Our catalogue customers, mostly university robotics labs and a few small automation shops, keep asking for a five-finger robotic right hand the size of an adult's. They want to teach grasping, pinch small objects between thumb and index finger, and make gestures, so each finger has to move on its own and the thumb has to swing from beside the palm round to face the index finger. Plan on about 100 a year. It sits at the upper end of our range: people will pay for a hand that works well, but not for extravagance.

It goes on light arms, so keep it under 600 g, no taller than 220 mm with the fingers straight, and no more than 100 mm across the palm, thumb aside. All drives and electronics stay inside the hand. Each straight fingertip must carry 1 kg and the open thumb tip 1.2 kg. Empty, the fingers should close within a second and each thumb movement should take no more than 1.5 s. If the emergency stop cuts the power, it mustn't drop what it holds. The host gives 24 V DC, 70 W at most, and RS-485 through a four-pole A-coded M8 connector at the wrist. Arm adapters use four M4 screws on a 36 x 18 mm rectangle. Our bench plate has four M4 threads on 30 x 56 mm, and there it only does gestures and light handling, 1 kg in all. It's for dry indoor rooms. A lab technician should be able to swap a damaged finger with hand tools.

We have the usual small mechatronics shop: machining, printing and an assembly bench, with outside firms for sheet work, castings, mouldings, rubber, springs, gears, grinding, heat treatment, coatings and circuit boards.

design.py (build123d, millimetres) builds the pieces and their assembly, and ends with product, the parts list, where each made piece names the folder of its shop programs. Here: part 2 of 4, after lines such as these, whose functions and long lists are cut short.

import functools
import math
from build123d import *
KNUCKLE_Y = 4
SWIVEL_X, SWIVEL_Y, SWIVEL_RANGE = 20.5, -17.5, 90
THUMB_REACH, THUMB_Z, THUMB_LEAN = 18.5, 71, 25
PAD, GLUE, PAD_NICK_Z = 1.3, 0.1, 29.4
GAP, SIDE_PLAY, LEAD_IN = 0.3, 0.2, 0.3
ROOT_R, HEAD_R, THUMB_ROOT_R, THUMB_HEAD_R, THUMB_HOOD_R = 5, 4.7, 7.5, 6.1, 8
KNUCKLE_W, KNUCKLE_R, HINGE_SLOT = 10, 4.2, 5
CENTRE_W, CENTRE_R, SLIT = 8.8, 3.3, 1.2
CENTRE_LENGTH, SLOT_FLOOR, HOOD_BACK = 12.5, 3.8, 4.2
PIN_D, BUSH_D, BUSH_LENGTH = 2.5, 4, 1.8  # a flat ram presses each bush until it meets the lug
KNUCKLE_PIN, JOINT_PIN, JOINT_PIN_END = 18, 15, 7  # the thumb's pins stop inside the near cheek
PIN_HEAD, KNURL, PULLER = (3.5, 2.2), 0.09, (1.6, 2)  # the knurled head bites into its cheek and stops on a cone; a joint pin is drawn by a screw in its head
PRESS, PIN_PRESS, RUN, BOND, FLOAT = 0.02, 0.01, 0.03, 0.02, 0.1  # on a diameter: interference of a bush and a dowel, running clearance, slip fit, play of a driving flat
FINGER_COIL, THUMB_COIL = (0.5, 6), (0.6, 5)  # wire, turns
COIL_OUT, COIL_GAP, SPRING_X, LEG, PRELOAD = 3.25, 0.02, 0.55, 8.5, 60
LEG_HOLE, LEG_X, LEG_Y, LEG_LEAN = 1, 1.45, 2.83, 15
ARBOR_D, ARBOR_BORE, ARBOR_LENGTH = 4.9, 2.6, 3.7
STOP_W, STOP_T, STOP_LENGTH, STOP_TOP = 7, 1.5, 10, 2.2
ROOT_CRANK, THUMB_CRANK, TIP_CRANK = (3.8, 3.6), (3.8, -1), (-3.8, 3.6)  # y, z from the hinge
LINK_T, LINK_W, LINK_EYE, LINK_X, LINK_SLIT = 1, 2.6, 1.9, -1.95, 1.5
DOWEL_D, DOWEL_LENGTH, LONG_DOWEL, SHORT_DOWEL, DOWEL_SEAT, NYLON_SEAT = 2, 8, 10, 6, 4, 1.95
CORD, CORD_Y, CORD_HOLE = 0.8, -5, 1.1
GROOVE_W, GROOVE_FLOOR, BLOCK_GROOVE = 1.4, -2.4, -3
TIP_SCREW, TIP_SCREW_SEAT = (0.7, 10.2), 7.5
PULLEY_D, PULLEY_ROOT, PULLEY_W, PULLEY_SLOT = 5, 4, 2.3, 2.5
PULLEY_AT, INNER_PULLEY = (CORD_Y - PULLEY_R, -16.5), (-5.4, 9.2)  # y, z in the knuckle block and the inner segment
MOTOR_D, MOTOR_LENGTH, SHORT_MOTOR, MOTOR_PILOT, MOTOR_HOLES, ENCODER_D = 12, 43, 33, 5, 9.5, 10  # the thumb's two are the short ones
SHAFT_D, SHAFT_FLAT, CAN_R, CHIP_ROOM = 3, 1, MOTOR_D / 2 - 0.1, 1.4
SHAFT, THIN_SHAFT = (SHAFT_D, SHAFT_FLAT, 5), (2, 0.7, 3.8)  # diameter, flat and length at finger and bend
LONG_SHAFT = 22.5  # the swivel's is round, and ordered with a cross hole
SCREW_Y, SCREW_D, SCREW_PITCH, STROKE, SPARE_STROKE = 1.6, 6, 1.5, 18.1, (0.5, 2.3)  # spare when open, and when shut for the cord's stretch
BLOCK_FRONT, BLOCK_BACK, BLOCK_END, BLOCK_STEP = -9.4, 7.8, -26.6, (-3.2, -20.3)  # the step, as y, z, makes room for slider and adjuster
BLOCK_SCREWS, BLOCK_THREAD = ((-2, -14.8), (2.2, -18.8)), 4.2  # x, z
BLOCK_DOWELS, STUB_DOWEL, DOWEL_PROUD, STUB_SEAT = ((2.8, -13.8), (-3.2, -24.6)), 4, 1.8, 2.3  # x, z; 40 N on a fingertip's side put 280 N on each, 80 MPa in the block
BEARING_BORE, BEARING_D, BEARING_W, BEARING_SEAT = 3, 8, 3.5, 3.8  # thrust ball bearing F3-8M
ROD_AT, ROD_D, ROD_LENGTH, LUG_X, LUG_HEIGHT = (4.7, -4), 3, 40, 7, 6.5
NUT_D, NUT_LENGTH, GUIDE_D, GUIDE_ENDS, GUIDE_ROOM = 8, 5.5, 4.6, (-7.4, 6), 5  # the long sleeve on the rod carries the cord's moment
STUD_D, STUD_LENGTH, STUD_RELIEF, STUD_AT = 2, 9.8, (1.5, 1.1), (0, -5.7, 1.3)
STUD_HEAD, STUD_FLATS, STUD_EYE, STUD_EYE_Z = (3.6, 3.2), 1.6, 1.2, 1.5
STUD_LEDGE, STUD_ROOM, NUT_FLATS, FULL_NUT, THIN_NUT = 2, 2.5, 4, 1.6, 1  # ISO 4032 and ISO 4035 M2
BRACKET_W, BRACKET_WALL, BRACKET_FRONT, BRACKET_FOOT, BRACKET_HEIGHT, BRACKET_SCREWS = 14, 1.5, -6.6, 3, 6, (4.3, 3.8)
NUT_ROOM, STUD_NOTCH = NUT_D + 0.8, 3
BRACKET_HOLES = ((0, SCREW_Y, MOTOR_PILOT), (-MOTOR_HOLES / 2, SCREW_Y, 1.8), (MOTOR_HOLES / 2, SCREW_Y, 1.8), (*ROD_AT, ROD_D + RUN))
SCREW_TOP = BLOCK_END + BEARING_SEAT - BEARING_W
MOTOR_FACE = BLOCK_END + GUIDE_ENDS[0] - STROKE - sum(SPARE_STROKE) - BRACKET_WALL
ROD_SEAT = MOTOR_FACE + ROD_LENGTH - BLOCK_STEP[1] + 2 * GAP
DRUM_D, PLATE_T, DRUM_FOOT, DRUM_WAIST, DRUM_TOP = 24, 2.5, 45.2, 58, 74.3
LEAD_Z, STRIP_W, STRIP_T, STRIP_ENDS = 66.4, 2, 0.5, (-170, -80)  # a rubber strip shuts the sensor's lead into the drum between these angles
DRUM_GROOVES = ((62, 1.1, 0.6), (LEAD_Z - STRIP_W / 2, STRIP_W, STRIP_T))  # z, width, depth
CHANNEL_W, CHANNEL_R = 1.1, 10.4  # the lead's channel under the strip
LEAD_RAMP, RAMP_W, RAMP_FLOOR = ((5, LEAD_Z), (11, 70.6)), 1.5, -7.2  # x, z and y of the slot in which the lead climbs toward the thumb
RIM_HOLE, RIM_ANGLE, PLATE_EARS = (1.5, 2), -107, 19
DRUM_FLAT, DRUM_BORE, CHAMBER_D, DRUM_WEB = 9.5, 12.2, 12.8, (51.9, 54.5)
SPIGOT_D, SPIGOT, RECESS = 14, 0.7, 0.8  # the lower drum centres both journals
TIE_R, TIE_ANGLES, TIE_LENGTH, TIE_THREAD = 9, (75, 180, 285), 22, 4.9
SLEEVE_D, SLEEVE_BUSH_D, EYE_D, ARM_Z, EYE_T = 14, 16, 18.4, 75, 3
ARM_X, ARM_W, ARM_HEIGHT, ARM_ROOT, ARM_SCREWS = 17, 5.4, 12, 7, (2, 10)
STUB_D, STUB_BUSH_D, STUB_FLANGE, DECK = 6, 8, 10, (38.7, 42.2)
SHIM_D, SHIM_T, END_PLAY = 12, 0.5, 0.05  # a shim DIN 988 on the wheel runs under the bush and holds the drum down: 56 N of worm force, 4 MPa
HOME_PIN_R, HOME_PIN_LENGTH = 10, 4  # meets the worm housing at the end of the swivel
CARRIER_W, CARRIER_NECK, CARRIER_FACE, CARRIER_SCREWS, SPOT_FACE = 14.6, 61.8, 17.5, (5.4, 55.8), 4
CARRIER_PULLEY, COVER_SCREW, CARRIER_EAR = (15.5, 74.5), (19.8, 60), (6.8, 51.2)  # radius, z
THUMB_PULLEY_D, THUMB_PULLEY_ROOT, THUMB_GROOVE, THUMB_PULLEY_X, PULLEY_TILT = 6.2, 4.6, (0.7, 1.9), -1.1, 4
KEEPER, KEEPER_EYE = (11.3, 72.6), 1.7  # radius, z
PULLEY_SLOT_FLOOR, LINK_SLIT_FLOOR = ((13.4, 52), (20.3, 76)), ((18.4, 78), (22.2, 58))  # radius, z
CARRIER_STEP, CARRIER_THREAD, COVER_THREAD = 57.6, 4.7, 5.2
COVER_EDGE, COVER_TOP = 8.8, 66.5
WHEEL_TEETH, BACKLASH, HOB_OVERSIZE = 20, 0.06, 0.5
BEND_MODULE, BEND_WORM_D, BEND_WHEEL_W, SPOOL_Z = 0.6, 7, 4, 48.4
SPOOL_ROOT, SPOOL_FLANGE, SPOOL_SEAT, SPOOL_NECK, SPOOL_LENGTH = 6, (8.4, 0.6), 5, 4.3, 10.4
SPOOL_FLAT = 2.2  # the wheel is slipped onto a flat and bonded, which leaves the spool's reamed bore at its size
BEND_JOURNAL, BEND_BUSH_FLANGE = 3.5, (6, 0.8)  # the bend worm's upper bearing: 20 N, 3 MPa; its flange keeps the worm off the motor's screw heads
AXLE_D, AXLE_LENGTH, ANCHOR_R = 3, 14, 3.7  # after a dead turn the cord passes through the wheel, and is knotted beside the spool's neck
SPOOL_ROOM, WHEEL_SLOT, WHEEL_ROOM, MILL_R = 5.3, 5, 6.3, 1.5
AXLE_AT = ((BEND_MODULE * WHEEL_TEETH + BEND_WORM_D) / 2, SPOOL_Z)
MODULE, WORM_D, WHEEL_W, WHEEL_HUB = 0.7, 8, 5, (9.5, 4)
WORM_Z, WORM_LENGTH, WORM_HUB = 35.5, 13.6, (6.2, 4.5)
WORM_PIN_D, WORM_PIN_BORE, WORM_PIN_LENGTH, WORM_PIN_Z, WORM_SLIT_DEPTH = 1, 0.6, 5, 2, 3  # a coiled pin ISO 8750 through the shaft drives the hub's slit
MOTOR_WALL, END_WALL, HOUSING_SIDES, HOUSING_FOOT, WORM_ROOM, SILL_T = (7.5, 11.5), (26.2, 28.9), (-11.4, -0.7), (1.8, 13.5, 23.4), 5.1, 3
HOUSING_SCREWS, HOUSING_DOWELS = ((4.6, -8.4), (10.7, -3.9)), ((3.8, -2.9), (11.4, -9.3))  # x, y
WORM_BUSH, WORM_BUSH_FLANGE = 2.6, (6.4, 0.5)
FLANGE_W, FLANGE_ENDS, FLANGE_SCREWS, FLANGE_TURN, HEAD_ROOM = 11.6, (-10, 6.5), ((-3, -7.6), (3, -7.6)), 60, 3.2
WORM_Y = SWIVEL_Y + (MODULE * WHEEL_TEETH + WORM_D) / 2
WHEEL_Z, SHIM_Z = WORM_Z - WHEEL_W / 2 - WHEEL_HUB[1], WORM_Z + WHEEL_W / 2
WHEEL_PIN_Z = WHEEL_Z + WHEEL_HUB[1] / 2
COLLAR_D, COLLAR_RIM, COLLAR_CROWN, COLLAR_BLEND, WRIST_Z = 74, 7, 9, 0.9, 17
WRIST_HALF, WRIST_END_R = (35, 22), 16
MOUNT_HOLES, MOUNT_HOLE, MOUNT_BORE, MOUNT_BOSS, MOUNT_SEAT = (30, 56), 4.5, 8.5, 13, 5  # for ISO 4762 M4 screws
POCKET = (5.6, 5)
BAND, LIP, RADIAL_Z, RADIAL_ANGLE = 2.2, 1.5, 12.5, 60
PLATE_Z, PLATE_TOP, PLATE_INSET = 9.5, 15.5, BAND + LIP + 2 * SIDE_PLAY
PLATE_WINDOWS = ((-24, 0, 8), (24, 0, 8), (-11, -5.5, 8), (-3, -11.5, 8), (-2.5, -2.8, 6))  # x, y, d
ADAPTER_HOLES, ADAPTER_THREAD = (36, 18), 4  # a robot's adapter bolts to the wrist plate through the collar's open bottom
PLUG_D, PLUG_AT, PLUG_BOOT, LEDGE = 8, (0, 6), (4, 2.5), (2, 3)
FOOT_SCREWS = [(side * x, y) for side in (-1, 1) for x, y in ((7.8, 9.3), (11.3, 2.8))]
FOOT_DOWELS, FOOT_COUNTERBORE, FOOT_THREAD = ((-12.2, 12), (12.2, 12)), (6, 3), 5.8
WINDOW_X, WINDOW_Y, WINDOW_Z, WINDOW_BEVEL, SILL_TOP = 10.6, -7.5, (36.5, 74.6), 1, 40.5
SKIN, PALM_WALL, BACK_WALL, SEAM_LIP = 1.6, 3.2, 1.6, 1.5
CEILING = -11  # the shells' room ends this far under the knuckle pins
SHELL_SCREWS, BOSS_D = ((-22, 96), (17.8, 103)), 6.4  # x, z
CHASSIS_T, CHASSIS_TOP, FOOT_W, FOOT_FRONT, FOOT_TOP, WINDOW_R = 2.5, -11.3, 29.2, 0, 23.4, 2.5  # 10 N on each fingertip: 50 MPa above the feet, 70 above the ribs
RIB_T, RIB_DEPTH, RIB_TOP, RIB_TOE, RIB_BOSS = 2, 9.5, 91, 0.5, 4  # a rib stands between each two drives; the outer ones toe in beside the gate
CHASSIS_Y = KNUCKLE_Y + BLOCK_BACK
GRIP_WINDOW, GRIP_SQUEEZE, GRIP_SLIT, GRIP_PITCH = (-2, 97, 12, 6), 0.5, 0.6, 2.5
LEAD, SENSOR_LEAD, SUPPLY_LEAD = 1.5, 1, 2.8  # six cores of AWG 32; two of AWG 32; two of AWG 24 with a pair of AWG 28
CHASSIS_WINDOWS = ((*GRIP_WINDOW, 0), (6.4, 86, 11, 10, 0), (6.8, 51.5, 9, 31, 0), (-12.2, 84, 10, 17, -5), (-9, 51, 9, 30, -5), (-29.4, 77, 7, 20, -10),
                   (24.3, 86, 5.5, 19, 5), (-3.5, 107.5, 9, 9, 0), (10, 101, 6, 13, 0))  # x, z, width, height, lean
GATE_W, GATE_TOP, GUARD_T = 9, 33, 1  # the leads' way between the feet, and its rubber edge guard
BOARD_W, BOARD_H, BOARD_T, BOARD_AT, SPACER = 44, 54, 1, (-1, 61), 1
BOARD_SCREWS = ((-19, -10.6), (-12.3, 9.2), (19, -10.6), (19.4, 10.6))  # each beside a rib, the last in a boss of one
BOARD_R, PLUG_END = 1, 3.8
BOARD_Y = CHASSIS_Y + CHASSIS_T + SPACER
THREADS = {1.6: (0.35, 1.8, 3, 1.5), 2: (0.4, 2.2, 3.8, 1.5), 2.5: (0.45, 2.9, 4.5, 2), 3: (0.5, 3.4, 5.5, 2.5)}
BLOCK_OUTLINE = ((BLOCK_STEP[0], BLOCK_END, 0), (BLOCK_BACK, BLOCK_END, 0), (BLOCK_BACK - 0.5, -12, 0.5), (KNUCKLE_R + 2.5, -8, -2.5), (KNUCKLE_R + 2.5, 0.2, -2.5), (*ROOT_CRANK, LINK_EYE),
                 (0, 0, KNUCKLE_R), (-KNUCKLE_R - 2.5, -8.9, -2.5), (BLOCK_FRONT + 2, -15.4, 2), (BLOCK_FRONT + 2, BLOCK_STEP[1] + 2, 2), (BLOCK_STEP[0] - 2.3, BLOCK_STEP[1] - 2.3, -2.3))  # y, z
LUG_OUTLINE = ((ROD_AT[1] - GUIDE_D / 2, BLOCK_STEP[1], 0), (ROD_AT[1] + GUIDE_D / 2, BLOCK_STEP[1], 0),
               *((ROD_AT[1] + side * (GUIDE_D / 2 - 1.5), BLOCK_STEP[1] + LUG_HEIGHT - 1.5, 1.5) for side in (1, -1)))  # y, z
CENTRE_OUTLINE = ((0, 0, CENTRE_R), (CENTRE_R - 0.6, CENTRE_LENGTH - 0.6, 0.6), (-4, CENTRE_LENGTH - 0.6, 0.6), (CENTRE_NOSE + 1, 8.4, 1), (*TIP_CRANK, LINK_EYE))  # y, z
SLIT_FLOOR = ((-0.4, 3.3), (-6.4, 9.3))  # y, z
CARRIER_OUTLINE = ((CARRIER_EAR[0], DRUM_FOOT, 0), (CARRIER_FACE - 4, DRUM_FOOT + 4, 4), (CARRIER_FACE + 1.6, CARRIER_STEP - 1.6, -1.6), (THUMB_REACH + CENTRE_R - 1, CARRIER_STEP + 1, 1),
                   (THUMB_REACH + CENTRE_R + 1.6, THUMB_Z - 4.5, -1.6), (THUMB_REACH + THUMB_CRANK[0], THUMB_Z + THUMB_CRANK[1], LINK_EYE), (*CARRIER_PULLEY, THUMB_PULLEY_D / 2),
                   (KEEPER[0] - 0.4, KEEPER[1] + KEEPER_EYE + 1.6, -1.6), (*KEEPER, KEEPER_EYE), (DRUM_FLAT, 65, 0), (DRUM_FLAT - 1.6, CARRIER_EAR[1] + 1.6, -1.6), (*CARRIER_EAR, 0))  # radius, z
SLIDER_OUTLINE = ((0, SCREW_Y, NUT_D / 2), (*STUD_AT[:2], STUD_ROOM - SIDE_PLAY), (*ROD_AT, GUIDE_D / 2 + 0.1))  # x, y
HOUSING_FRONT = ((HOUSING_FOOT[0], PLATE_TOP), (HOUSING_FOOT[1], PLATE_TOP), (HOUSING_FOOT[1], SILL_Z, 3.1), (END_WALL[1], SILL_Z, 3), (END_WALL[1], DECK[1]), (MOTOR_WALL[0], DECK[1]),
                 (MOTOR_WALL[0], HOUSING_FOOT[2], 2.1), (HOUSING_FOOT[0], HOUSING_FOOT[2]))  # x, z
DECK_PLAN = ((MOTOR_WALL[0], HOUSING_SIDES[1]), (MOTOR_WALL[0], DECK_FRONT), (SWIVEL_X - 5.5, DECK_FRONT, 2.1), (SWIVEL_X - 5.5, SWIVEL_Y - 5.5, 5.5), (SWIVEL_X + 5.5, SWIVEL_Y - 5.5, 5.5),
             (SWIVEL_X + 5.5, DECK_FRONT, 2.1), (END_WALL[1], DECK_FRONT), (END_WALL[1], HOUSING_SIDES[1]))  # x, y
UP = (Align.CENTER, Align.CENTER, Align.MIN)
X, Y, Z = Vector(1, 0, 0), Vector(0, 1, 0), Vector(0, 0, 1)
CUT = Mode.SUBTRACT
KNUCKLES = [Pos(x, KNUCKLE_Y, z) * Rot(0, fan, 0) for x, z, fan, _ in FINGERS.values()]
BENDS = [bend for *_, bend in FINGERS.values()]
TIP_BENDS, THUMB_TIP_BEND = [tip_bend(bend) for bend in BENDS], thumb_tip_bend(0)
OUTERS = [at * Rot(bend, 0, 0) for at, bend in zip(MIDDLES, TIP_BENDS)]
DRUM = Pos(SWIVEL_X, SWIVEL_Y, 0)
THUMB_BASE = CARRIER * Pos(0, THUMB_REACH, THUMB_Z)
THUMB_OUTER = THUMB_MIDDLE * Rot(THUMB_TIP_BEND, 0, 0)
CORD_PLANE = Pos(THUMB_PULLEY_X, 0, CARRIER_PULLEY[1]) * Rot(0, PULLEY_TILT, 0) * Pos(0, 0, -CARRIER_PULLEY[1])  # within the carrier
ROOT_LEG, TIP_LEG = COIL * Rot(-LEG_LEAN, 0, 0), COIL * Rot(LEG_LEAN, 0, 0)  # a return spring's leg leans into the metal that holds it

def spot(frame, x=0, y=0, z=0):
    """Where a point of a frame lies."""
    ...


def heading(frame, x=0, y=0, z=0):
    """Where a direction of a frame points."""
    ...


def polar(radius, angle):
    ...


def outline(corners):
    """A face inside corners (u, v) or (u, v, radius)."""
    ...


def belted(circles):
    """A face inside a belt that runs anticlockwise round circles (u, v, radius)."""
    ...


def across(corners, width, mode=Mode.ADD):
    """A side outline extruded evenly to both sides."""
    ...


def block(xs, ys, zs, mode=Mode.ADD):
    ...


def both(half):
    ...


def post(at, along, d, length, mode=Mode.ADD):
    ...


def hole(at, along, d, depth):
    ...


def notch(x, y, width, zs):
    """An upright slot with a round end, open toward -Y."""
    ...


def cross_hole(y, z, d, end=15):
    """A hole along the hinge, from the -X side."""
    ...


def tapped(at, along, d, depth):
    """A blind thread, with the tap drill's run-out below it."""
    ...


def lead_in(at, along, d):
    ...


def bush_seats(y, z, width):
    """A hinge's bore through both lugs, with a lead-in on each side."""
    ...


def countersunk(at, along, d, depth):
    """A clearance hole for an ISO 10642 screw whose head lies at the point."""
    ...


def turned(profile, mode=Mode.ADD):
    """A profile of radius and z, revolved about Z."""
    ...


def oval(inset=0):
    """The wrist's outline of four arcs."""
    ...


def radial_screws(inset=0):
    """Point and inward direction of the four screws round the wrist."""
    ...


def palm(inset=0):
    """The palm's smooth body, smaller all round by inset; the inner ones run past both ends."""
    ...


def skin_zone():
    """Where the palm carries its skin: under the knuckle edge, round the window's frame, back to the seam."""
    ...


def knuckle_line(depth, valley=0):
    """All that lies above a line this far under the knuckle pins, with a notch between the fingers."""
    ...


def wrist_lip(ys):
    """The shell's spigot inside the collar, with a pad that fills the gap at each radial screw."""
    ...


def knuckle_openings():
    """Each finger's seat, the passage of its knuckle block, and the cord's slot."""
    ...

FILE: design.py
def make_palm_shell():
    with BuildPart() as piece:
        add(palm())
        behind = Solid.make_box(140, 40, 150, Plane((-70, KNUCKLE_Y - GLUE, 0)))
        add((skin_zone() + behind) - palm(SKIN + GLUE), mode=CUT)
        across(((KNUCKLE_Y - GLUE, 0), (40, 0), (40, 150), (KNUCKLE_Y - GLUE, 150), (KNUCKLE_Y - GLUE, 97), (KNUCKLE_Y + SEAM_LIP, 95),
                (KNUCKLE_Y + SEAM_LIP, 23), (KNUCKLE_Y - GLUE, 21)), 140, CUT)
        room = palm(PALM_WALL) - knuckle_line(CEILING)
        add(room - [Solid.make_cylinder(BOSS_D / 2, 40, Plane((x, KNUCKLE_Y, z), z_dir=-Y)) for x, z in SHELL_SCREWS], mode=CUT)
        for x, z in SHELL_SCREWS:
            post((x, CHASSIS_Y, z), -Y, BOSS_D, 10)
            hole((x, CHASSIS_Y, z), -Y, 3, 5.5)  # heat-set insert M2
        knuckle_openings()
        block((WINDOW_X, 50), (-45, WINDOW_Y), WINDOW_Z, CUT)
        bevel = Pos(KEEPER[0] - GAP, WINDOW_Z[1]) * outline(((-GLUE, -GLUE), (DRUM_D, -GLUE), (DRUM_D, WINDOW_BEVEL), (WINDOW_BEVEL, WINDOW_BEVEL)))
        window = Solid.make_box(40, 30, 100, Plane((WINDOW_X, SWIVEL_Y - 30, 0)))
        add(DRUM * Solid.revolve(Plane.XZ * bevel, 360, Axis.Z) & window, mode=CUT)  # the carrier's nose swings under it
        block((SWIVEL_X, SWIVEL_X + DRUM_D / 2 + GAP), (-45, 10), WINDOW_Z, CUT)
        hole((SWIVEL_X, SWIVEL_Y, DECK[1] - 1), Z, DRUM_D + 1, WINDOW_Z[1] - DECK[1] + 1)
        hole((SWIVEL_X, SWIVEL_Y, DRUM_TOP), Z, EYE_D + 2 * GAP, ARM_Z + EYE_T + GAP - DRUM_TOP)
        block((SWIVEL_X, SWIVEL_X + EYE_D / 2 + GAP), (SWIVEL_Y, 0), (DRUM_TOP, ARM_Z + EYE_T + GAP), CUT)
        hole((SWIVEL_X + THUMB_REACH, WINDOW_Y, THUMB_Z), -Y, 2 * THUMB_ROOT_R + 2, 12)  # room for the thumb's root
        hole((SWIVEL_X, SWIVEL_Y, WORM_Z - WHEEL_W / 2 - GAP), Z, 2 * (wheel_radius(MODULE) + GAP), WHEEL_W)
        hole((SWIVEL_X, SWIVEL_Y, WHEEL_Z - GAP), Z, WHEEL_HUB[0] + 2 * GAP, WHEEL_HUB[1])  # room for the worm wheel's hub
        cap = outline(sleeve_profile(ENCODER_D + 2 * GAP, 0, DRUM_WEB[1] + SHORT_MOTOR + GAP - ARM_Z, 0.8))
        revolve(DRUM * Pos(0, 0, ARM_Z) * (Plane.XZ * cap), Axis(DRUM.position, Z), mode=CUT)  # room for the thumb motor's encoder
        sill = outline(((9, WINDOW_Z[0] - 1), (DRUM_D / 2, WINDOW_Z[0] - 1), (DRUM_D / 2, SILL_TOP, 0.8), (9, SILL_TOP)))
        revolve(DRUM * Rot(0, 0, -150) * (Plane.XZ * sill), Axis(DRUM.position, Z), 105)
        wrist_lip((-40, 0))
    return piece.part


def make_back_shell():
    with BuildPart() as piece:
        add(palm())
        block(both(70), (-50, KNUCKLE_Y + GLUE), (0, 150), CUT)
        room = palm(BACK_WALL) - knuckle_line(CEILING)
        room -= Solid.make_box(140, 80, 10, Plane((-70, -40, WRIST_Z - 8.5)))
        add(room - [Solid.make_cylinder(BOSS_D / 2, 20, Plane((x, CHASSIS_Y + CHASSIS_T, z), z_dir=Y)) for x, z in SHELL_SCREWS], mode=CUT)
        extrude(Plane.XY.offset(PLATE_Z) * oval(BAND + SIDE_PLAY + LIP), 10, dir=Z, mode=CUT)
        for x, z in SHELL_SCREWS:
            hole((x, CHASSIS_Y, z), Y, THREADS[2][1] + SIDE_PLAY, 20)
            hole((x, CHASSIS_Y + CHASSIS_T + 2, z), Y, THREADS[2][2] + 0.4, 20)
        knuckle_openings()
        wrist_lip((KNUCKLE_Y + GLUE, 40))
    return piece.part


def make_palm_skin():
    with BuildPart() as piece:
        add(palm())
        add(skin_zone(), mode=Mode.INTERSECT)
        block(both(70), (KNUCKLE_Y - GLUE, 50), (0, 150), CUT)
        add(palm(SKIN), mode=CUT)
    return piece.part


def make_collar():
    boss = round_piece(((0, 0), (MOUNT_BOSS / 2, 0, 0.5), (MOUNT_BOSS / 2, COLLAR_RIM - 0.5, 4), (0, COLLAR_RIM - 0.5)))
    with BuildPart() as piece:
        turned(((0, 0), (COLLAR_D / 2, 0, 0.6), (COLLAR_D / 2, COLLAR_RIM, 1.2), (WRIST_HALF[1] - 1, COLLAR_CROWN), (0, COLLAR_CROWN)))
        extrude(oval(), WRIST_Z, dir=Z)
        fillet(piece.edges(Select.NEW).filter_by_position(Axis.Z, COLLAR_RIM, COLLAR_CROWN), COLLAR_BLEND)
        with GridLocations(*MOUNT_HOLES, 2, 2):
            add(boss)
            Cylinder(MOUNT_HOLE / 2, COLLAR_CROWN, align=UP, mode=CUT)
            with Locations((0, 0, MOUNT_SEAT + 0.5)):
                Cylinder(MOUNT_BORE / 2, COLLAR_CROWN, align=UP, mode=CUT)
            with Locations((0, 0, COLLAR_RIM)):
                Cone(MOUNT_BORE / 2 - LEAD_IN, MOUNT_BORE / 2 - LEAD_IN + 2, 2, align=UP, mode=CUT)
        with Locations((0, -MOUNT_HOLES[1] / 2, MOUNT_SEAT)):
            Box(*POCKET, COLLAR_CROWN, align=UP, mode=CUT)
        extrude(Plane.XY.offset(PLATE_Z) * oval(BAND), WRIST_Z, dir=Z, mode=CUT)
        extrude(oval(PLATE_INSET + LEDGE[0]), WRIST_Z, dir=Z, mode=CUT)
        extrude(oval(BAND), PLATE_Z - LEDGE[1], dir=Z, mode=CUT)
        chamfer(piece.faces().sort_by(Axis.Z)[-1].inner_wires()[0].edges(), 0.4)
        for at, inward in radial_screws(GLUE):
            countersunk(at, inward, 2.5, 4)
    return piece.part


def make_knuckle_block():
    with BuildPart() as piece:
        extrude(Plane.YZ * belted(BLOCK_OUTLINE), KNUCKLE_W / 2, both=True)
        extrude(Plane.YZ * belted(LUG_OUTLINE), LUG_X, dir=X)
        notch(*ROD_AT, GUIDE_ROOM, (BLOCK_END, BLOCK_STEP[1]))
        block(both(HINGE_SLOT / 2), both(8), (-SLOT_FLOOR, 8), CUT)
        block(both(PULLEY_SLOT / 2), (-12, CORD_Y + 0.6), (-30, 0), CUT)
        block(both(SLIT / 2), (-12, BLOCK_GROOVE), (-30, 0), CUT)
        bush_seats(0, 0, KNUCKLE_W)
        cross_hole(*ROOT_CRANK, DOWEL_D)
        cross_hole(*PULLEY_AT, DOWEL_D)
        hole(spot(ROOT_LEG, -LEG_X, LEG_Y), heading(ROOT_LEG, z=-1), LEG_HOLE, LEG + GAP)
        hole((0, SCREW_Y, BLOCK_END), Z, BEARING_D + BOND, BEARING_SEAT)
        hole((0, SCREW_Y, BLOCK_END), Z, BUSH_D, BEARING_SEAT + BUSH_LENGTH + 2 * GAP)
        lead_in((0, SCREW_Y, BLOCK_END), Z, BEARING_D)
        hole((*ROD_AT, BLOCK_STEP[1]), Z, ROD_D + RUN, ROD_SEAT)
        for x, z in BLOCK_SCREWS:
            tapped((x, BLOCK_BACK, z), -Y, 2, BLOCK_THREAD)
        for x, z in BLOCK_DOWELS:
            hole((x, BLOCK_BACK, z), -Y, DOWEL_D + RUN, STUB_SEAT)
    return piece.part


def make_centre_piece():
    with BuildPart() as piece:
        extrude(Plane.YZ * belted(CENTRE_OUTLINE), CENTRE_W / 2, both=True)
        block(both(HINGE_SLOT / 2), both(8), (-8, SLOT_FLOOR), CUT)
        for x in (-SLIT / 2, -HINGE_SLOT / 2):  # for the eyes of cord and link
            extrude(Plane.YZ.offset(x) * outline((*SLIT_FLOOR, (SLIT_FLOOR[1][0], SLIT_FLOOR[0][1]))), SLIT, mode=CUT)
        bush_seats(0, 0, CENTRE_W)
        cross_hole(*TIP_CRANK, DOWEL_D)
        tapped((-CENTRE_W / 2, *TIP_SCREW), X, 2, 3.5)
        hole(spot(TIP_LEG, LEG_X, LEG_Y, 2.5), heading(TIP_LEG, z=1), LEG_HOLE, LEG + GAP - 2.5)
    return piece.part


def link_ends(root, crank, tip):
    """The middles of a coupling link's eyes, on its -X face."""
    return spot(root, LINK_X - LINK_T / 2, *crank), spot(tip, LINK_X - LINK_T / 2, *TIP_CRANK)


LINK_ENDS = [*(link_ends(root, ROOT_CRANK, tip) for root, tip in zip(KNUCKLES, OUTERS)), link_ends(THUMB_BASE, THUMB_CRANK, THUMB_OUTER)]
FINGER_LINK, THUMB_LINK = ((tip - root).length for root, tip in LINK_ENDS[3:])


def coupling_link(length):
    with BuildPart() as piece:
        with BuildSketch():
            Rectangle(length, LINK_W, align=(Align.MIN, Align.CENTER))
            with Locations((0, 0), (length, 0)):
                Circle(LINK_EYE)
                Circle((DOWEL_D + RUN) / 2, mode=CUT)
        extrude(amount=LINK_T)
    return piece.part


def make_finger_link():
    return coupling_link(FINGER_LINK)


def make_thumb_link():
    return coupling_link(THUMB_LINK)


def make_stop_plate():
    with BuildPart() as piece:
        Box(STOP_W, STOP_LENGTH, STOP_T, align=UP)
    return piece.part


def sleeve_profile(d, bore, length, edge=0.2):
    """A bush's section, with its lead-in at the upper end."""
    return (bore / 2, 0), (d / 2, 0), (d / 2, length - edge), (d / 2 - edge, length), (bore / 2, length)


def flanged_profile(d, bore, length, flange, thick):
    """A flanged bush's section, with the flange under z = 0."""
    return (bore / 2, -thick), (flange / 2, -thick), (flange / 2, 0), *sleeve_profile(d, bore, length, LEAD_IN)[1:]


def pulley_profile(d, root, floor, mouth):
    """A pulley's section, with its groove so wide at the floor and at the mouth."""
    half = (((DOWEL_D + RUN) / 2, PULLEY_W / 2), (d / 2, PULLEY_W / 2), (d / 2, mouth / 2), (root / 2, floor / 2))
    return tuple((r, side * z) for side in (-1, 1) for r, z in half[::-side])


# Turned sections: from the bore at the lower end, round the outside, to the bore at the upper end. A bush's bore is drawn as it is once pressed in
HINGE_BUSH = sleeve_profile(BUSH_D + PRESS, PIN_D, BUSH_LENGTH)
ARBOR = sleeve_profile(ARBOR_D, ARBOR_BORE, ARBOR_LENGTH)
WORM_BUSH_PROFILE = flanged_profile(MOTOR_PILOT + PRESS, SHAFT_D + RUN, WORM_BUSH, *WORM_BUSH_FLANGE)
SLEEVE_BUSH = sleeve_profile(SLEEVE_BUSH_D + 3 * PRESS, SLEEVE_D, EYE_T, LEAD_IN)
STUB_BUSH = flanged_profile(STUB_BUSH_D + 2 * PRESS, STUB_D, DECK[1] - SHIM_Z - SHIM_T - END_PLAY, STUB_FLANGE, DRUM_FOOT - PLATE_T - DECK[1])
BEND_BUSH = flanged_profile(MOTOR_PILOT - BOND, BEND_JOURNAL, BUSH_LENGTH, *BEND_BUSH_FLANGE)
PULLEY_GROOVE = 1.1
PULLEY = pulley_profile(PULLEY_D, PULLEY_ROOT, PULLEY_GROOVE, PULLEY_GROOVE)
THUMB_PULLEY = pulley_profile(THUMB_PULLEY_D, THUMB_PULLEY_ROOT, *THUMB_GROOVE)
THREAD_END = MOTOR_FACE + BRACKET_WALL + FLOAT - SCREW_TOP
JOURNAL_R, WASHER_SEAT = (PIN_D - RUN) / 2, ((BEARING_BORE - BOND / 2) / 2, BEARING_W - GAP)
LEAD_SCREW = ((0, THREAD_END), (SCREW_D / 2 - LEAD_IN, THREAD_END), (SCREW_D / 2, THREAD_END + LEAD_IN), (SCREW_D / 2, 0), (WASHER_SEAT[0], 0), WASHER_SEAT, (JOURNAL_R, WASHER_SEAT[1]),
              *sleeve_profile(2 * JOURNAL_R, 0, BEARING_W + BUSH_LENGTH + 0.2)[2:])
STUD = ((0, -STUD_LENGTH), (STUD_D / 2 - LEAD_IN, -STUD_LENGTH), (STUD_D / 2, LEAD_IN - STUD_LENGTH), (STUD_D / 2, -STUD_RELIEF[1]), (STUD_RELIEF[0] / 2, -STUD_RELIEF[1]),
        (STUD_RELIEF[0] / 2, 0), (STUD_HEAD[0] / 2, 0), (STUD_HEAD[0] / 2, STUD_HEAD[1]), (0, STUD_HEAD[1]))
SPOOL_SEAT_R = (SPOOL_SEAT - BOND) / 2
SPOOL = (((AXLE_D + RUN) / 2, -SPOOL_LENGTH / 2), (SPOOL_FLANGE[0] / 2, -SPOOL_LENGTH / 2), (SPOOL_FLANGE[0] / 2, SPOOL_FLANGE[1] - SPOOL_LENGTH / 2), (SPOOL_ROOT / 2, SPOOL_FLANGE[1] - SPOOL_LENGTH / 2),
         (SPOOL_ROOT / 2, -BEND_WHEEL_W / 2), (SPOOL_SEAT_R, -BEND_WHEEL_W / 2), (SPOOL_SEAT_R, BEND_WHEEL_W / 2 - 0.4), (SPOOL_NECK / 2, BEND_WHEEL_W / 2),
         (SPOOL_NECK / 2, SPOOL_LENGTH / 2), ((AXLE_D + RUN) / 2, SPOOL_LENGTH / 2))


def round_piece(profile):
    with BuildPart() as piece:
        turned(profile)
    return piece.part


def make_hinge_bush():
    return round_piece(HINGE_BUSH)


def pin_profile(length, d=PIN_D - RUN):
    head = (PIN_HEAD[0] + KNURL) / 2
    return (0, 0), (head, 0), (head, PIN_HEAD[1] - RUN), (d / 2, PIN_HEAD[1] + LEAD_IN), (d / 2, length - 0.7), (d / 2 - LEAD_IN, length), (0, length)


def make_knuckle_pin():
    return round_piece(pin_profile(KNUCKLE_PIN))


def make_joint_pin():
    with BuildPart() as piece:
        turned(pin_profile(JOINT_PIN))
        tapped((0, 0, 0), Z, *PULLER)
    return piece.part


def make_arbor():
    with BuildPart() as piece:
        turned(ARBOR)
        lead_in((0, 0, ARBOR_LENGTH), -Z, ARBOR_BORE)
    return piece.part


def make_pulley():
    return round_piece(PULLEY)


def make_thumb_pulley():
    return round_piece(THUMB_PULLEY)


def coil_sizes(bend, coil):
    """A return spring's mean radius, and half the distance between its legs."""
    wire, turns = coil
    return COIL_OUT - wire / 2, (wire + COIL_GAP) * (turns + (bend + 2 * LEG_LEAN) / 360) / 2


def return_spring(bend, coil=FINGER_COIL):
    """A torsion spring as it sits in a joint that is bent so far; closing the joint winds it tighter."""
    angle, (radius, half) = 360 * coil[1] + bend + 2 * LEG_LEAN, coil_sizes(bend, coil)
    count, out = round(angle / 30), Vector(0, *polar(1, angle + 90))
    points = [Vector(half * (2 * k / count - 1), *polar(radius, angle * k / count)) for k in range(count + 1)]
    points = [*(points[0] - Z * LEG * k / 6 for k in range(6, 0, -1)), *points, *(points[-1] + out * LEG * k / 6 for k in range(1, 7))]
    with BuildPart() as piece:
        with BuildLine() as wire:
            Spline(points, tangents=(Z, out))
        with BuildSketch(Plane(points[0])):
            Circle(coil[0] / 2)
        sweep(path=wire.wire())
    return piece.part


def make_index_spring():
    return return_spring(BENDS[0])


def make_middle_spring():
    return return_spring(BENDS[1])


def make_middle_tip_spring():
    return return_spring(TIP_BENDS[1])


def make_bent_finger_spring():
    return return_spring((BENDS[2] + TIP_BENDS[2]) / 2)


def make_thumb_tip_spring():
    return return_spring(THUMB_TIP_BEND, THUMB_COIL)


# Finger drive
def flatted(d, flat):
    """A round section with a flat toward +X."""
    with BuildSketch(mode=Mode.PRIVATE) as section:
        Circle(d / 2)
        split(bisect_by=Plane.YZ.offset(flat), keep=Keep.BOTTOM)
    return section.face()


def socket_sizes(d, flat, length):
    """The socket that floats on a motor's shaft and takes only its torque: its section and depth, then place along X and diameter of the hole that is drilled for the broach."""
    return flatted(d + FLOAT, flat + FLOAT / 2), length - 2 * GAP, (flat - d / 2) / 2, d / 2 + flat


def driving_socket(shaft, z, along):
    section, depth, x, d = socket_sizes(*shaft)
    extrude(Plane.XY.offset(z) * section, depth, dir=along, mode=CUT)
    hole((x, 0, z), along, d, depth + CHIP_ROOM)

def make_lead_screw():
    with BuildPart() as piece:
        turned(LEAD_SCREW)
        driving_socket(SHAFT, THREAD_END, Z)
    return piece.part


def make_slider():
    x, y, _ = STUD_AT
    recess = outline(((x + STUD_ROOM, y + STUD_ROOM, STUD_ROOM), (x - 10, y + STUD_ROOM), (x - 10, y - 10), (x + STUD_ROOM, y - 10)))
    with BuildPart() as piece:
        extrude(belted(SLIDER_OUTLINE), NUT_LENGTH, dir=-Z)
        post((*ROD_AT, GUIDE_ENDS[0]), Z, GUIDE_D, GUIDE_ENDS[1] - GUIDE_ENDS[0])
        extrude(recess, NUT_LENGTH - STUD_LEDGE, dir=-Z, mode=CUT)
        for u, v, d in ((0, SCREW_Y, SCREW_D), (x, y, THREADS[STUD_D][1]), (*ROD_AT, ROD_D + RUN)):
            hole((u, v, GUIDE_ENDS[0]), Z, d, GUIDE_ENDS[1] - GUIDE_ENDS[0])
    return piece.part


def make_cord_adjuster():
    with BuildPart() as piece:
        turned(STUD)
        cross_hole(0, STUD_EYE_Z, STUD_EYE)
        for side in (-1, 1):
            block((side * STUD_FLATS / 2, side * STUD_HEAD[0]), both(STUD_HEAD[0]), (0, STUD_HEAD[1]), CUT)
            lead_in((side * STUD_FLATS / 2, 0, STUD_EYE_Z), X * -side, STUD_EYE)
    return piece.part


def make_motor_bracket():
    with BuildPart() as piece:
        across(((BRACKET_FRONT, 0), (BLOCK_BACK, 0), (BLOCK_BACK, BRACKET_HEIGHT), (BLOCK_BACK - BRACKET_FOOT, BRACKET_HEIGHT),
                (BLOCK_BACK - BRACKET_FOOT, BRACKET_WALL), (BRACKET_FRONT, BRACKET_WALL)), BRACKET_W)
        hole((0, SCREW_Y, BRACKET_WALL), Z, NUT_ROOM, BRACKET_HEIGHT)
        notch(*STUD_AT[:2], STUD_NOTCH, (0, BRACKET_WALL))
        for x, y, d in BRACKET_HOLES:
            hole((x, y, 0), Z, d, BRACKET_WALL)
        for x, d in ((-BRACKET_SCREWS[0], 2), (0, DOWEL_D + RUN), (BRACKET_SCREWS[0], 2)):
            hole((x, BLOCK_BACK, BRACKET_SCREWS[1]), -Y, d, BRACKET_FOOT)
    return piece.part


# Thumb drum, in the frame of the swivel axis with the thumb toward +X
TIES = [polar(TIE_R, angle) for angle in TIE_ANGLES]
DRUM_MOTOR_SCREWS = [polar(MOTOR_HOLES / 2, angle) for angle in (90, 270)]
DRUM_R, STUB_R, SLEEVE_R = DRUM_D / 2, (STUB_D - RUN) / 2, SLEEVE_D / 2 - RUN
SPIGOT_R, DRUM_FLOOR, UPPER_FOOT = (SPIGOT_D - RUN) / 2, DRUM_FOOT - RECESS, DRUM_WAIST + PLATE_T
HOME_PIN = polar(HOME_PIN_R, RIM_ANGLE)
SWIVEL_SHAFT = ((0, WHEEL_Z), (STUB_R - 0.4, WHEEL_Z), (STUB_R, WHEEL_Z + 0.4), (STUB_R, DRUM_FOOT - PLATE_T), (DRUM_R, DRUM_FOOT - PLATE_T), (DRUM_R, DRUM_FOOT), (0, DRUM_FOOT))
LOWER_DRUM = ((0, DRUM_FOOT - SPIGOT), (SPIGOT_R, DRUM_FOOT - SPIGOT), (SPIGOT_R, DRUM_FOOT), (DRUM_R, DRUM_FOOT), (DRUM_R, DRUM_WAIST - 1), (DRUM_R - 1, DRUM_WAIST),
              (SPIGOT_R, DRUM_WAIST), *sleeve_profile(2 * SPIGOT_R, 0, UPPER_FOOT + SPIGOT)[2:])
UPPER_DRUM = ((DRUM_BORE / 2, UPPER_FOOT), (DRUM_R, UPPER_FOOT),
              *(p for z, w, deep in DRUM_GROOVES for p in ((DRUM_R, z), (DRUM_R - deep, z), (DRUM_R - deep, z + w), (DRUM_R, z + w))),
              (DRUM_R, DRUM_TOP - 0.4), (DRUM_R - 0.4, DRUM_TOP), (SLEEVE_R, DRUM_TOP), (SLEEVE_R, ARM_Z + EYE_T), (SLEEVE_R - 0.3, ARM_Z + EYE_T + 0.3), (DRUM_BORE / 2, ARM_Z + EYE_T + 0.3))
DRUM_PLATE_HOLES = ((0, 0, SPIGOT_D + SIDE_PLAY), *((x, y, THREADS[2][1]) for x, y in TIES))
# Pockets in the drum's flat for the carrier's ears, the spool and the wheel: floor radius, half width, top
DRUM_POCKETS = ((CARRIER_EAR[0], (CARRIER_W + GLUE) / 2, SPOOL_Z + SPOOL_ROOM), (AXLE_AT[0] - SPOOL_ROOM, SPOOL_ROOM + SIDE_PLAY, SPOOL_Z + SPOOL_ROOM),
                (MOTOR_PILOT / 2 + 0.8, WHEEL_SLOT / 2, SPOOL_Z + WHEEL_ROOM + MILL_R))
PLATE_NOTCHES = ((AXLE_AT[0] - WHEEL_ROOM, WHEEL_SLOT / 2), (5.2, SPOOL_ROOM))  # floor radius, half width
BEND_WORM_TOP, BEND_SHOULDER, BEND_JOURNAL_R = DRUM_WEB[1] - 0.9, DRUM_WEB[0] - BEND_BUSH_FLANGE[1] - SIDE_PLAY, (BEND_JOURNAL - RUN) / 2
BEND_WORM = ((0, DRUM_FLOOR - BUSH_LENGTH + 0.1), (JOURNAL_R - 0.2, DRUM_FLOOR - BUSH_LENGTH + 0.1), (JOURNAL_R, DRUM_FLOOR - BUSH_LENGTH + 0.3), (JOURNAL_R, DRUM_FLOOR), (BUSH_D / 2, DRUM_FLOOR),
             (BEND_WORM_D / 2 + BEND_MODULE, DRUM_FLOOR + 1), (BEND_WORM_D / 2 + BEND_MODULE, BEND_SHOULDER), (BEND_JOURNAL_R, BEND_SHOULDER),
             *sleeve_profile(2 * BEND_JOURNAL_R, 0, BEND_WORM_TOP)[2:])


def carrier_flat():
    block((DRUM_FLAT, DRUM_D), both(DRUM_R), (0, DRUM_TOP), CUT)


def make_swivel_shaft():
    """The drum's lower plate and its journal, in one piece."""
    with BuildPart() as piece:
        turned(SWIVEL_SHAFT)
        hole((0, 0, DRUM_FOOT), -Z, SPIGOT_D, RECESS)
        hole((0, 0, DRUM_FLOOR), -Z, BUSH_D, BUSH_LENGTH)
        for floor, half in PLATE_NOTCHES:
            block((floor, DRUM_D), both(half), (DRUM_FOOT - PLATE_T, DRUM_FOOT), CUT)
        for x, y in TIES:
            countersunk((x, y, DRUM_FOOT - PLATE_T), Z, 2, PLATE_T)
        hole((*HOME_PIN, DRUM_FOOT), -Z, DOWEL_D, PLATE_T)
        hole((0, -STUB_D, WHEEL_PIN_Z), Y, DOWEL_D, 2 * STUB_D)
    return piece.part


def make_lower_drum():
    with BuildPart() as piece:
        turned(LOWER_DRUM)
        hole((0, 0, DRUM_WEB[0]), -Z, CHAMBER_D, 10)
        hole((0, 0, DRUM_WEB[1]), Z, DRUM_BORE, 10)
        hole((0, 0, DRUM_FOOT), Z, MOTOR_PILOT, 10)
        carrier_flat()
        for floor, half, top in DRUM_POCKETS:
            extrude(Plane.YZ.offset(floor) * outline(((-half, 0), (half, 0), (half, top, MILL_R), (-half, top, MILL_R))), DRUM_R, mode=CUT)
        for x, y in DRUM_MOTOR_SCREWS:
            hole((x, y, DRUM_FOOT), Z, THREADS[1.6][1], 10)
            hole((x, y, DRUM_WEB[1] - BRACKET_WALL), -Z, HEAD_ROOM, 2)
        for x, y in TIES:
            hole((x, y, DRUM_FOOT), Z, THREADS[2][1], 20)
        for y in both(CARRIER_SCREWS[0]):
            tapped((DRUM_FLAT, y, CARRIER_SCREWS[1]), -X, 2, CARRIER_THREAD)
    return piece.part


def make_drum_plate():
    with BuildPart() as piece:
        Cylinder(DRUM_R, PLATE_T, align=UP)
        block((0, COVER_EDGE - SIDE_PLAY), both(PLATE_EARS / 2), (0, PLATE_T))  # it runs out into the cover's sides
        carrier_flat()
        for x, y, d in DRUM_PLATE_HOLES:
            hole((x, y, 0), Z, d, PLATE_T)
        hole((*polar(DRUM_R, RIM_ANGLE), PLATE_T / 2), Vector(polar(-1, RIM_ANGLE)), *RIM_HOLE)
    return piece.part


def make_upper_drum():
    with BuildPart() as piece:
        turned(UPPER_DRUM)
        turned([(r, LEAD_Z + z) for side, r in ((1, DRUM_R), (-1, CHANNEL_R)) for z in both(CHANNEL_W / 2)[::side]], CUT)
        with BuildSketch(Plane.XZ.offset(-RAMP_FLOOR)):
            SlotCenterPoint((Vector(LEAD_RAMP[0]) + Vector(LEAD_RAMP[1])) / 2, LEAD_RAMP[1], RAMP_W)
        extrude(amount=DRUM_R, mode=CUT)
        hole((0, 0, UPPER_FOOT), Z, SPIGOT_D, RECESS)
        carrier_flat()
        for x, y in TIES:
            tapped((x, y, UPPER_FOOT), Z, 2, TIE_THREAD)
    return piece.part


def make_lead_cover():
    with BuildPart() as piece:
        with BuildSketch(Plane.XZ), Locations((DRUM_R - STRIP_T / 2, 0)):
            Rectangle(STRIP_T, STRIP_W)
        revolve(axis=Axis.Z, revolution_arc=STRIP_ENDS[1] - STRIP_ENDS[0])
    return piece.part


def make_spool():
    with BuildPart() as piece:
        turned(SPOOL)
        block((SPOOL_FLAT, SPOOL_ROOT), both(SPOOL_ROOT), (-BEND_WHEEL_W / 2, SPOOL_LENGTH), CUT)
    return piece.part


def worm_gap(module, above):
    """The gap's width between 20 degree flanks, so far above the pitch line."""
    return math.pi * module / 2 + BACKLASH / 2 + 2 * above * math.tan(math.radians(20))


def worm_thread(module, d, gap_z, turns):
    """Cuts a right-handed worm that has a gap at this height on its +X side."""
    lead = math.pi * module
    section = Plane.XZ * outline([(d / 2 + above, side * worm_gap(module, above) / 2) for side in (-1, 1) for above in (-1.25 * module, module + 0.2)[::side]])
    turn = Solid.sweep(section, Wire([Edge.make_helix(lead, lead, d / 2)]), is_frenet=True)
    for k in turns:
        add(Pos(0, 0, gap_z + k * lead) * turn, mode=CUT)


def make_bend_worm():
    """It runs in two bronze bushes and stands on the lower one; the motor only turns it."""
    with BuildPart() as piece:
        revolve(Plane.YZ * outline(BEND_WORM), Axis.Z)
        worm_thread(BEND_MODULE, BEND_WORM_D, SPOOL_Z, range(-3, 2))
        driving_socket(THIN_SHAFT, BEND_WORM_TOP, -Z)
    return piece.part


def make_bend_worm_bush():
    return round_piece(BEND_BUSH)


def make_thumb_carrier():
    with BuildPart() as piece:
        extrude(Plane.YZ * belted(CARRIER_OUTLINE), CARRIER_W / 2, both=True)
        for side in (-1, 1):
            block((side * CENTRE_W / 2, side * CARRIER_W), (0, 30), (CARRIER_NECK, 80), CUT)
            block((side * CENTRE_W / 2, side * CARRIER_W), (CARRIER_FACE, 30), (0, 80), CUT)
        block(both(SPOOL_ROOM), (0, 30), (0, SPOOL_Z + SPOOL_ROOM), CUT)
        block(both(WHEEL_SLOT / 2), (0, 30), (0, CARRIER_SCREWS[1]), CUT)
        slot = outline((*PULLEY_SLOT_FLOOR, (PULLEY_SLOT_FLOOR[1][0], 80), (0, 80), (0, PULLEY_SLOT_FLOOR[0][1])))
        extrude(CORD_PLANE * (Plane.YZ * slot), PULLEY_SLOT / 2, both=True, mode=CUT)
        extrude(Plane.YZ.offset(-HINGE_SLOT / 2) * outline((*LINK_SLIT_FLOOR, (30, 58), (30, 78))), SLIT, mode=CUT)
        bush_seats(THUMB_REACH, THUMB_Z, CENTRE_W)
        cross_hole(THUMB_REACH + THUMB_CRANK[0], THUMB_Z + THUMB_CRANK[1], DOWEL_D)
        for at in (CARRIER_PULLEY, KEEPER):
            hole(spot(CORD_PLANE, -CARRIER_W, *at), heading(CORD_PLANE, x=1), DOWEL_D, 2 * CARRIER_W)
        cross_hole(*AXLE_AT, AXLE_D)
        tapped((-CENTRE_W / 2, *COVER_SCREW), X, 2, COVER_THREAD)
        for x in both(CARRIER_SCREWS[0]):
            hole((x, 0, CARRIER_SCREWS[1]), Y, THREADS[2][1], 30)
            hole((x, CARRIER_FACE, CARRIER_SCREWS[1]), Y, SPOT_FACE, 10)
    return piece.part


# Swivel drive
def arm_outline():
    """The swivel arm seen from above, about the swivel axis."""
    with BuildSketch(mode=Mode.PRIVATE) as plan:
        Circle(EYE_D / 2)
        with Locations((ARM_X - SWIVEL_X, 0)):
            Rectangle(ARM_W, CHASSIS_Y - SWIVEL_Y, align=(Align.CENTER, Align.MIN))
        fillet(plan.vertices().filter_by_position(Axis.Y, 1, EYE_D), 2.2)
    return plan.face()


def make_swivel_arm():
    plan, root = arm_outline(), CHASSIS_Y - SWIVEL_Y
    with BuildPart() as piece:
        extrude(plan, ARM_HEIGHT)
        block(both(EYE_D), (-EYE_D, root - ARM_ROOT), (EYE_T, ARM_HEIGHT), CUT)
        hole((0, 0, 0), Z, SLEEVE_BUSH_D, EYE_T)
        lead_in((0, 0, EYE_T), -Z, SLEEVE_BUSH_D)
        for z in ARM_SCREWS:
            tapped((ARM_X - SWIVEL_X, root, z), -Y, 2, BLOCK_THREAD)
        hole((ARM_X - SWIVEL_X, root, ARM_HEIGHT / 2), -Y, DOWEL_D + RUN, DOWEL_SEAT)
    return piece.part


def make_sleeve_bush():
    return round_piece(SLEEVE_BUSH)


def make_flanged_bush():
    return round_piece(STUB_BUSH)


def make_worm_bush():
    return round_piece(WORM_BUSH_PROFILE)


def worm_window():
    """The opening in the housing's frame, seen from the palm."""
    return Plane.XZ * outline([(x, WORM_Z + z, MILL_R) for side, x in ((1, MOTOR_WALL[1]), (-1, END_WALL[0])) for z in both(WORM_ROOM)[::side]])


def make_worm_housing():
    front, back = HOUSING_SIDES
    with BuildPart() as piece:
        extrude(Plane.XZ.offset(-back) * outline(HOUSING_FRONT), back - front)
        extrude(Plane.XY.offset(DECK[0]) * outline(DECK_PLAN), DECK[1] - DECK[0])
        extrude(worm_window(), -front, mode=CUT)
        hole((SWIVEL_X, SWIVEL_Y, DECK[0]), Z, STUB_BUSH_D, 10)
        lead_in((SWIVEL_X, SWIVEL_Y, DECK[1]), -Z, STUB_BUSH_D)
        hole((0, WORM_Y, WORM_Z), X, MOTOR_PILOT, 30)
        for y, z in FLANGE_MOTOR_SCREWS:
            hole((MOTOR_WALL[0], WORM_Y + y, WORM_Z + z), X, HEAD_ROOM, 2)
        for y, z in FLANGE_SCREWS:
            tapped((MOTOR_WALL[0], WORM_Y + y, WORM_Z + z), X, 2, BLOCK_THREAD)
        foot_holes(HOUSING_SCREWS, HOUSING_DOWELS)
    return piece.part


FLANGE_MOTOR_SCREWS = [polar(r, FLANGE_TURN) for r in both(MOTOR_HOLES / 2)]
FLANGE_HOLES = ((0, 0, MOTOR_PILOT + GLUE), *((x, y, THREADS[1.6][1]) for x, y in FLANGE_MOTOR_SCREWS), *((x, y, THREADS[2][1]) for x, y in FLANGE_SCREWS))


def make_motor_flange():
    with BuildPart() as piece:
        with BuildSketch(), Locations((0, sum(FLANGE_ENDS) / 2)):
            RectangleRounded(FLANGE_W, FLANGE_ENDS[1] - FLANGE_ENDS[0], 1.5)
        extrude(amount=BRACKET_WALL)
        for x, y, d in FLANGE_HOLES:
            hole((x, y, 0), Z, d, BRACKET_WALL)
    return piece.part


WORM_START = (MOTOR_WALL[1] + END_WALL[0] - WORM_LENGTH) / 2
WORM_BLANK = (((SHAFT_D + BOND) / 2, 0), (WORM_HUB[0] / 2, 0), (WORM_HUB[0] / 2, WORM_HUB[1]), (WORM_D / 2 + MODULE, WORM_HUB[1]),
              *sleeve_profile(WORM_D + 2 * MODULE, SHAFT_D + BOND, WORM_LENGTH, 0.8)[2:])
SWIVEL_MOTOR_FACE = MOTOR_WALL[0] - BRACKET_WALL
SHAFT_HOLE_Z = WORM_START + WORM_PIN_Z - SWIVEL_MOTOR_FACE
WORM_PHASE = SWIVEL_X - WORM_START - math.pi * MODULE / 2  # a gap faces the wheel's nearest tooth


def make_worm():
    """It floats on the shaft between the flanges of two bronze bushes, which take its thrust; the motor only turns it."""
    with BuildPart() as piece:
        revolve(Plane.YZ * outline(WORM_BLANK), Axis.Z)
        worm_thread(MODULE, WORM_D, WORM_PHASE, range(-2, 4))
        block(both(WORM_D), both(SLIT / 2), (0, WORM_SLIT_DEPTH), CUT)
    return piece.part


# Chassis, wrist plate and board
CHASSIS_BACK = BLOCK_BACK + CHASSIS_T
BLOCK_SCREW_SPOTS = [spot(at, x, CHASSIS_BACK, z) for at in KNUCKLES for x, z in BLOCK_SCREWS]
DRIVE_DOWELS = [spot(at, x, CHASSIS_BACK, z) for at in KNUCKLES for x, z in (*BLOCK_DOWELS, (0, MOTOR_FACE + BRACKET_SCREWS[1]))]
BRACKET_SCREW_SPOTS = [spot(at, x, CHASSIS_BACK, MOTOR_FACE + BRACKET_SCREWS[1]) for at in KNUCKLES for x in both(BRACKET_SCREWS[0])]
*ARM_SCREW_SPOTS, ARM_DOWEL = [Vector(ARM_X, CHASSIS_Y + CHASSIS_T, ARM_Z + z) for z in (*ARM_SCREWS, ARM_HEIGHT / 2)]
ADAPTER_SPOTS = [(x, y) for x in both(ADAPTER_HOLES[0] / 2) for y in both(ADAPTER_HOLES[1] / 2)]
BOARD = Location(Plane((BOARD_AT[0], BOARD_Y, BOARD_AT[1]), x_dir=-X, z_dir=Y))
*PLATE_SCREWS, BOSS_SCREW = [spot(BOARD, x, y, -SPACER) for x, y in BOARD_SCREWS]


def foot_holes(screws, dowels):
    """Threads and dowel holes of a piece that stands on the wrist plate."""
    for x, y in screws:
        tapped((x, y, PLATE_TOP), Z, 3, FOOT_THREAD)
    for x, y in dowels:
        hole((x, y, PLATE_TOP), Z, DOWEL_D + RUN, DOWEL_SEAT)
        lead_in((x, y, PLATE_TOP), Z, DOWEL_D)


def chassis_corners():
    """The chassis seen from the palm: a tab under each knuckle block, narrowing to its feet."""
    index, middle, ring_finger, little = KNUCKLES
    side = ((BRACKET_W / 2, MOTOR_FACE - 1), (BRACKET_W / 2, MOTOR_FACE + BRACKET_HEIGHT + 1), (4.5, -40), (KNUCKLE_W / 2 + SIDE_PLAY, BLOCK_END), (KNUCKLE_W / 2 - SIDE_PLAY, CHASSIS_TOP))
    edge = [*((index, x, z) for x, z in side), (index, -11, CHASSIS_TOP), (middle, 6, CHASSIS_TOP), (middle, -6, CHASSIS_TOP),
            (ring_finger, 11, CHASSIS_TOP), (ring_finger, -6, CHASSIS_TOP), (little, 11, CHASSIS_TOP), *((little, -x, z) for x, z in side[::-1])]
    upper = [(spot(at, x, 0, z).X, spot(at, x, 0, z).Z, 2) for at, x, z in edge]
    return [(FOOT_W / 2, PLATE_TOP), (FOOT_W / 2, FOOT_TOP), *upper, (-FOOT_W / 2, FOOT_TOP), (-FOOT_W / 2, PLATE_TOP)]


def chassis_ribs():
    """Each rib seen from the palm, midway between two drives; the first ends under the swivel arm, the second begins over the gate."""
    drive_x = lambda at, z: at.position.X + (z - at.position.Z) * heading(at, z=1).X / heading(at, z=1).Z
    knee = (GATE_TOP + 0.5, 0)
    spans = (((FOOT_TOP, -RIB_TOE), knee, (ARM_Z - 1, 0)), (knee, (RIB_TOP, 0)), ((FOOT_TOP, RIB_TOE), knee, (RIB_TOP, 0)))
    return [outline([((drive_x(a, z) + drive_x(b, z) + side * RIB_T) / 2 + toe, z) for side in (-1, 1) for z, toe in span[::side]]) for a, b, span in zip(KNUCKLES, KNUCKLES[1:], spans)]


def chassis_windows():
    return [Pos(x, z) * Rot(0, 0, -lean) * outline([(side * width / 2, v, WINDOW_R) for side in (-1, 1) for v in both(height / 2)[::side]]) for x, z, width, height, lean in CHASSIS_WINDOWS]


def gate(bottom, inset=0):
    """The arch between the feet, seen from the palm."""
    half, top = GATE_W / 2 - inset, GATE_TOP - inset
    return outline(((-half, bottom), (half, bottom), (half, top, half), (-half, top, half)))


def make_edge_guard():
    with BuildPart() as piece:
        extrude(gate(FOOT_TOP), CHASSIS_T)
        extrude(gate(0, GUARD_T), CHASSIS_T, mode=CUT)
    return piece.part


def make_lead_grip():
    """A slit rubber plug: its window squeezes it onto the three leads from the thumb, and so keeps their pull off the plugs."""
    width, height = (size + 2 * GRIP_SQUEEZE for size in GRIP_WINDOW[2:])
    with BuildPart() as piece:
        with BuildSketch():
            RectangleRounded(width, height, WINDOW_R + GRIP_SQUEEZE)
            Circle(SENSOR_LEAD / 2, mode=CUT)
            with GridLocations(2 * GRIP_PITCH, 0, 2, 1):
                Circle(LEAD / 2, mode=CUT)
            with Locations((-GRIP_PITCH, 0)):
                Rectangle(width, GRIP_SLIT, align=(Align.MIN, Align.CENTER), mode=CUT)
        extrude(amount=CHASSIS_T)
    return piece.part


def make_chassis():
    back, front = Plane.XZ.offset(-CHASSIS_Y - CHASSIS_T), Plane.XZ.offset(-CHASSIS_Y)
    with BuildPart() as piece:
        extrude(back * outline(chassis_corners()), CHASSIS_T)
        block(both(FOOT_W / 2), (FOOT_FRONT, CHASSIS_Y), (PLATE_TOP, FOOT_TOP))
        for opening in (gate(0), *chassis_windows()):
            extrude(back * opening, 20, mode=CUT)
        for rib in chassis_ribs():
            extrude(front * rib, RIB_DEPTH)
        post(BOSS_SCREW, -Y, RIB_BOSS, CHASSIS_T + RIB_DEPTH)
        for at in BLOCK_SCREW_SPOTS + BRACKET_SCREW_SPOTS + ARM_SCREW_SPOTS:
            countersunk(at, -Y, 2, CHASSIS_T)
        for at in (ARM_DOWEL, *DRIVE_DOWELS):
            hole(at, -Y, DOWEL_D, CHASSIS_T)
        for at in PLATE_SCREWS:
            hole(at, -Y, 2, CHASSIS_T)
        tapped(BOSS_SCREW, -Y, 2, BLOCK_THREAD)
        for x, z in SHELL_SCREWS:
            hole((x, CHASSIS_Y, z), Y, THREADS[2][1], CHASSIS_T)
        foot_holes(FOOT_SCREWS, FOOT_DOWELS)
    return piece.part


def make_wrist_plate():
    with BuildPart() as piece:
        extrude(Plane.XY.offset(PLATE_Z) * oval(PLATE_INSET), PLATE_TOP - PLATE_Z, dir=Z)
        for x, y, d in (*PLATE_WINDOWS, (*PLUG_AT, PLUG_D), *((x, y, ADAPTER_THREAD) for x, y in ADAPTER_SPOTS)):
            hole((x, y, 0), Z, d, PLATE_TOP)
        for x, y in (*FOOT_DOWELS, *HOUSING_DOWELS):
            hole((x, y, 0), Z, DOWEL_D, PLATE_TOP)
        for x, y in (*FOOT_SCREWS, *HOUSING_SCREWS):
            hole((x, y, 0), Z, THREADS[3][1], PLATE_TOP)
            hole((x, y, PLATE_Z), Z, *FOOT_COUNTERBORE)
        for at, inward in radial_screws(PLATE_INSET - GAP):
            tapped(at, inward, 2.5, 5.3)
    return piece.part


def make_board():
    with BuildPart() as piece:
        with BuildSketch():
            RectangleRounded(BOARD_W, BOARD_H, BOARD_R)
            with Locations(*BOARD_SCREWS):
                Circle(THREADS[2][1] / 2, mode=CUT)
        extrude(amount=BOARD_T)
    return piece.part


# Bought parts
def make_gearmotor(length, shaft=SHAFT):
    """The case with its face on z = 0: gearhead, motor, encoder cap."""
    with BuildPart() as piece:
        turned(((0, -length), (ENCODER_D / 2, -length, 1), (ENCODER_D / 2, 3 - length), (CAN_R, 3 - length), (CAN_R, -10), (MOTOR_D / 2, -10), (MOTOR_D / 2, 0),
                (MOTOR_PILOT / 2 - BOND, 0), (MOTOR_PILOT / 2 - BOND, 0.7), (0, 0.7)))
        hole((0, 0, 1), -Z, shaft[0] + RUN, 7)
        for x in both(MOTOR_HOLES / 2):
            hole((x, 0, 0), -Z, 1.6, 3.2)
    return piece.part


def shaft_profile(d, length):
    return (0, -6), (d / 2, -6), (d / 2, length - d / 10), (0.4 * d, length), (0, length)


def make_motor_shaft(shaft=SHAFT):
    d, flat, length = shaft
    with BuildPart() as piece:
        turned(shaft_profile(d, length))
        block((flat, d), both(d), (0.8, length), CUT)
    return piece.part


def make_swivel_motor_shaft():
    with BuildPart() as piece:
        turned(shaft_profile(SHAFT_D, LONG_SHAFT))
        cross_hole(0, SHAFT_HOLE_Z, WORM_PIN_D)
    return piece.part


def make_shaft_washer():
    bore, rim = BEARING_BORE / 2, BEARING_D / 2 - 0.1
    return round_piece(((bore, 0), (rim, 0), (rim, 1), (3.5, 1), (3.5, BEARING_W - 1), (2, BEARING_W - 1), (2, 1), (bore, 1)))

def make_housing_washer():
    bore, rim = BEARING_BORE / 2 + 0.1, BEARING_D / 2
    return round_piece(((bore, BEARING_W - 1), (rim, BEARING_W - 1), (rim, BEARING_W, 0.2), (bore, BEARING_W)))


def wheel_radius(module):
    return module * (WHEEL_TEETH + 3) / 2
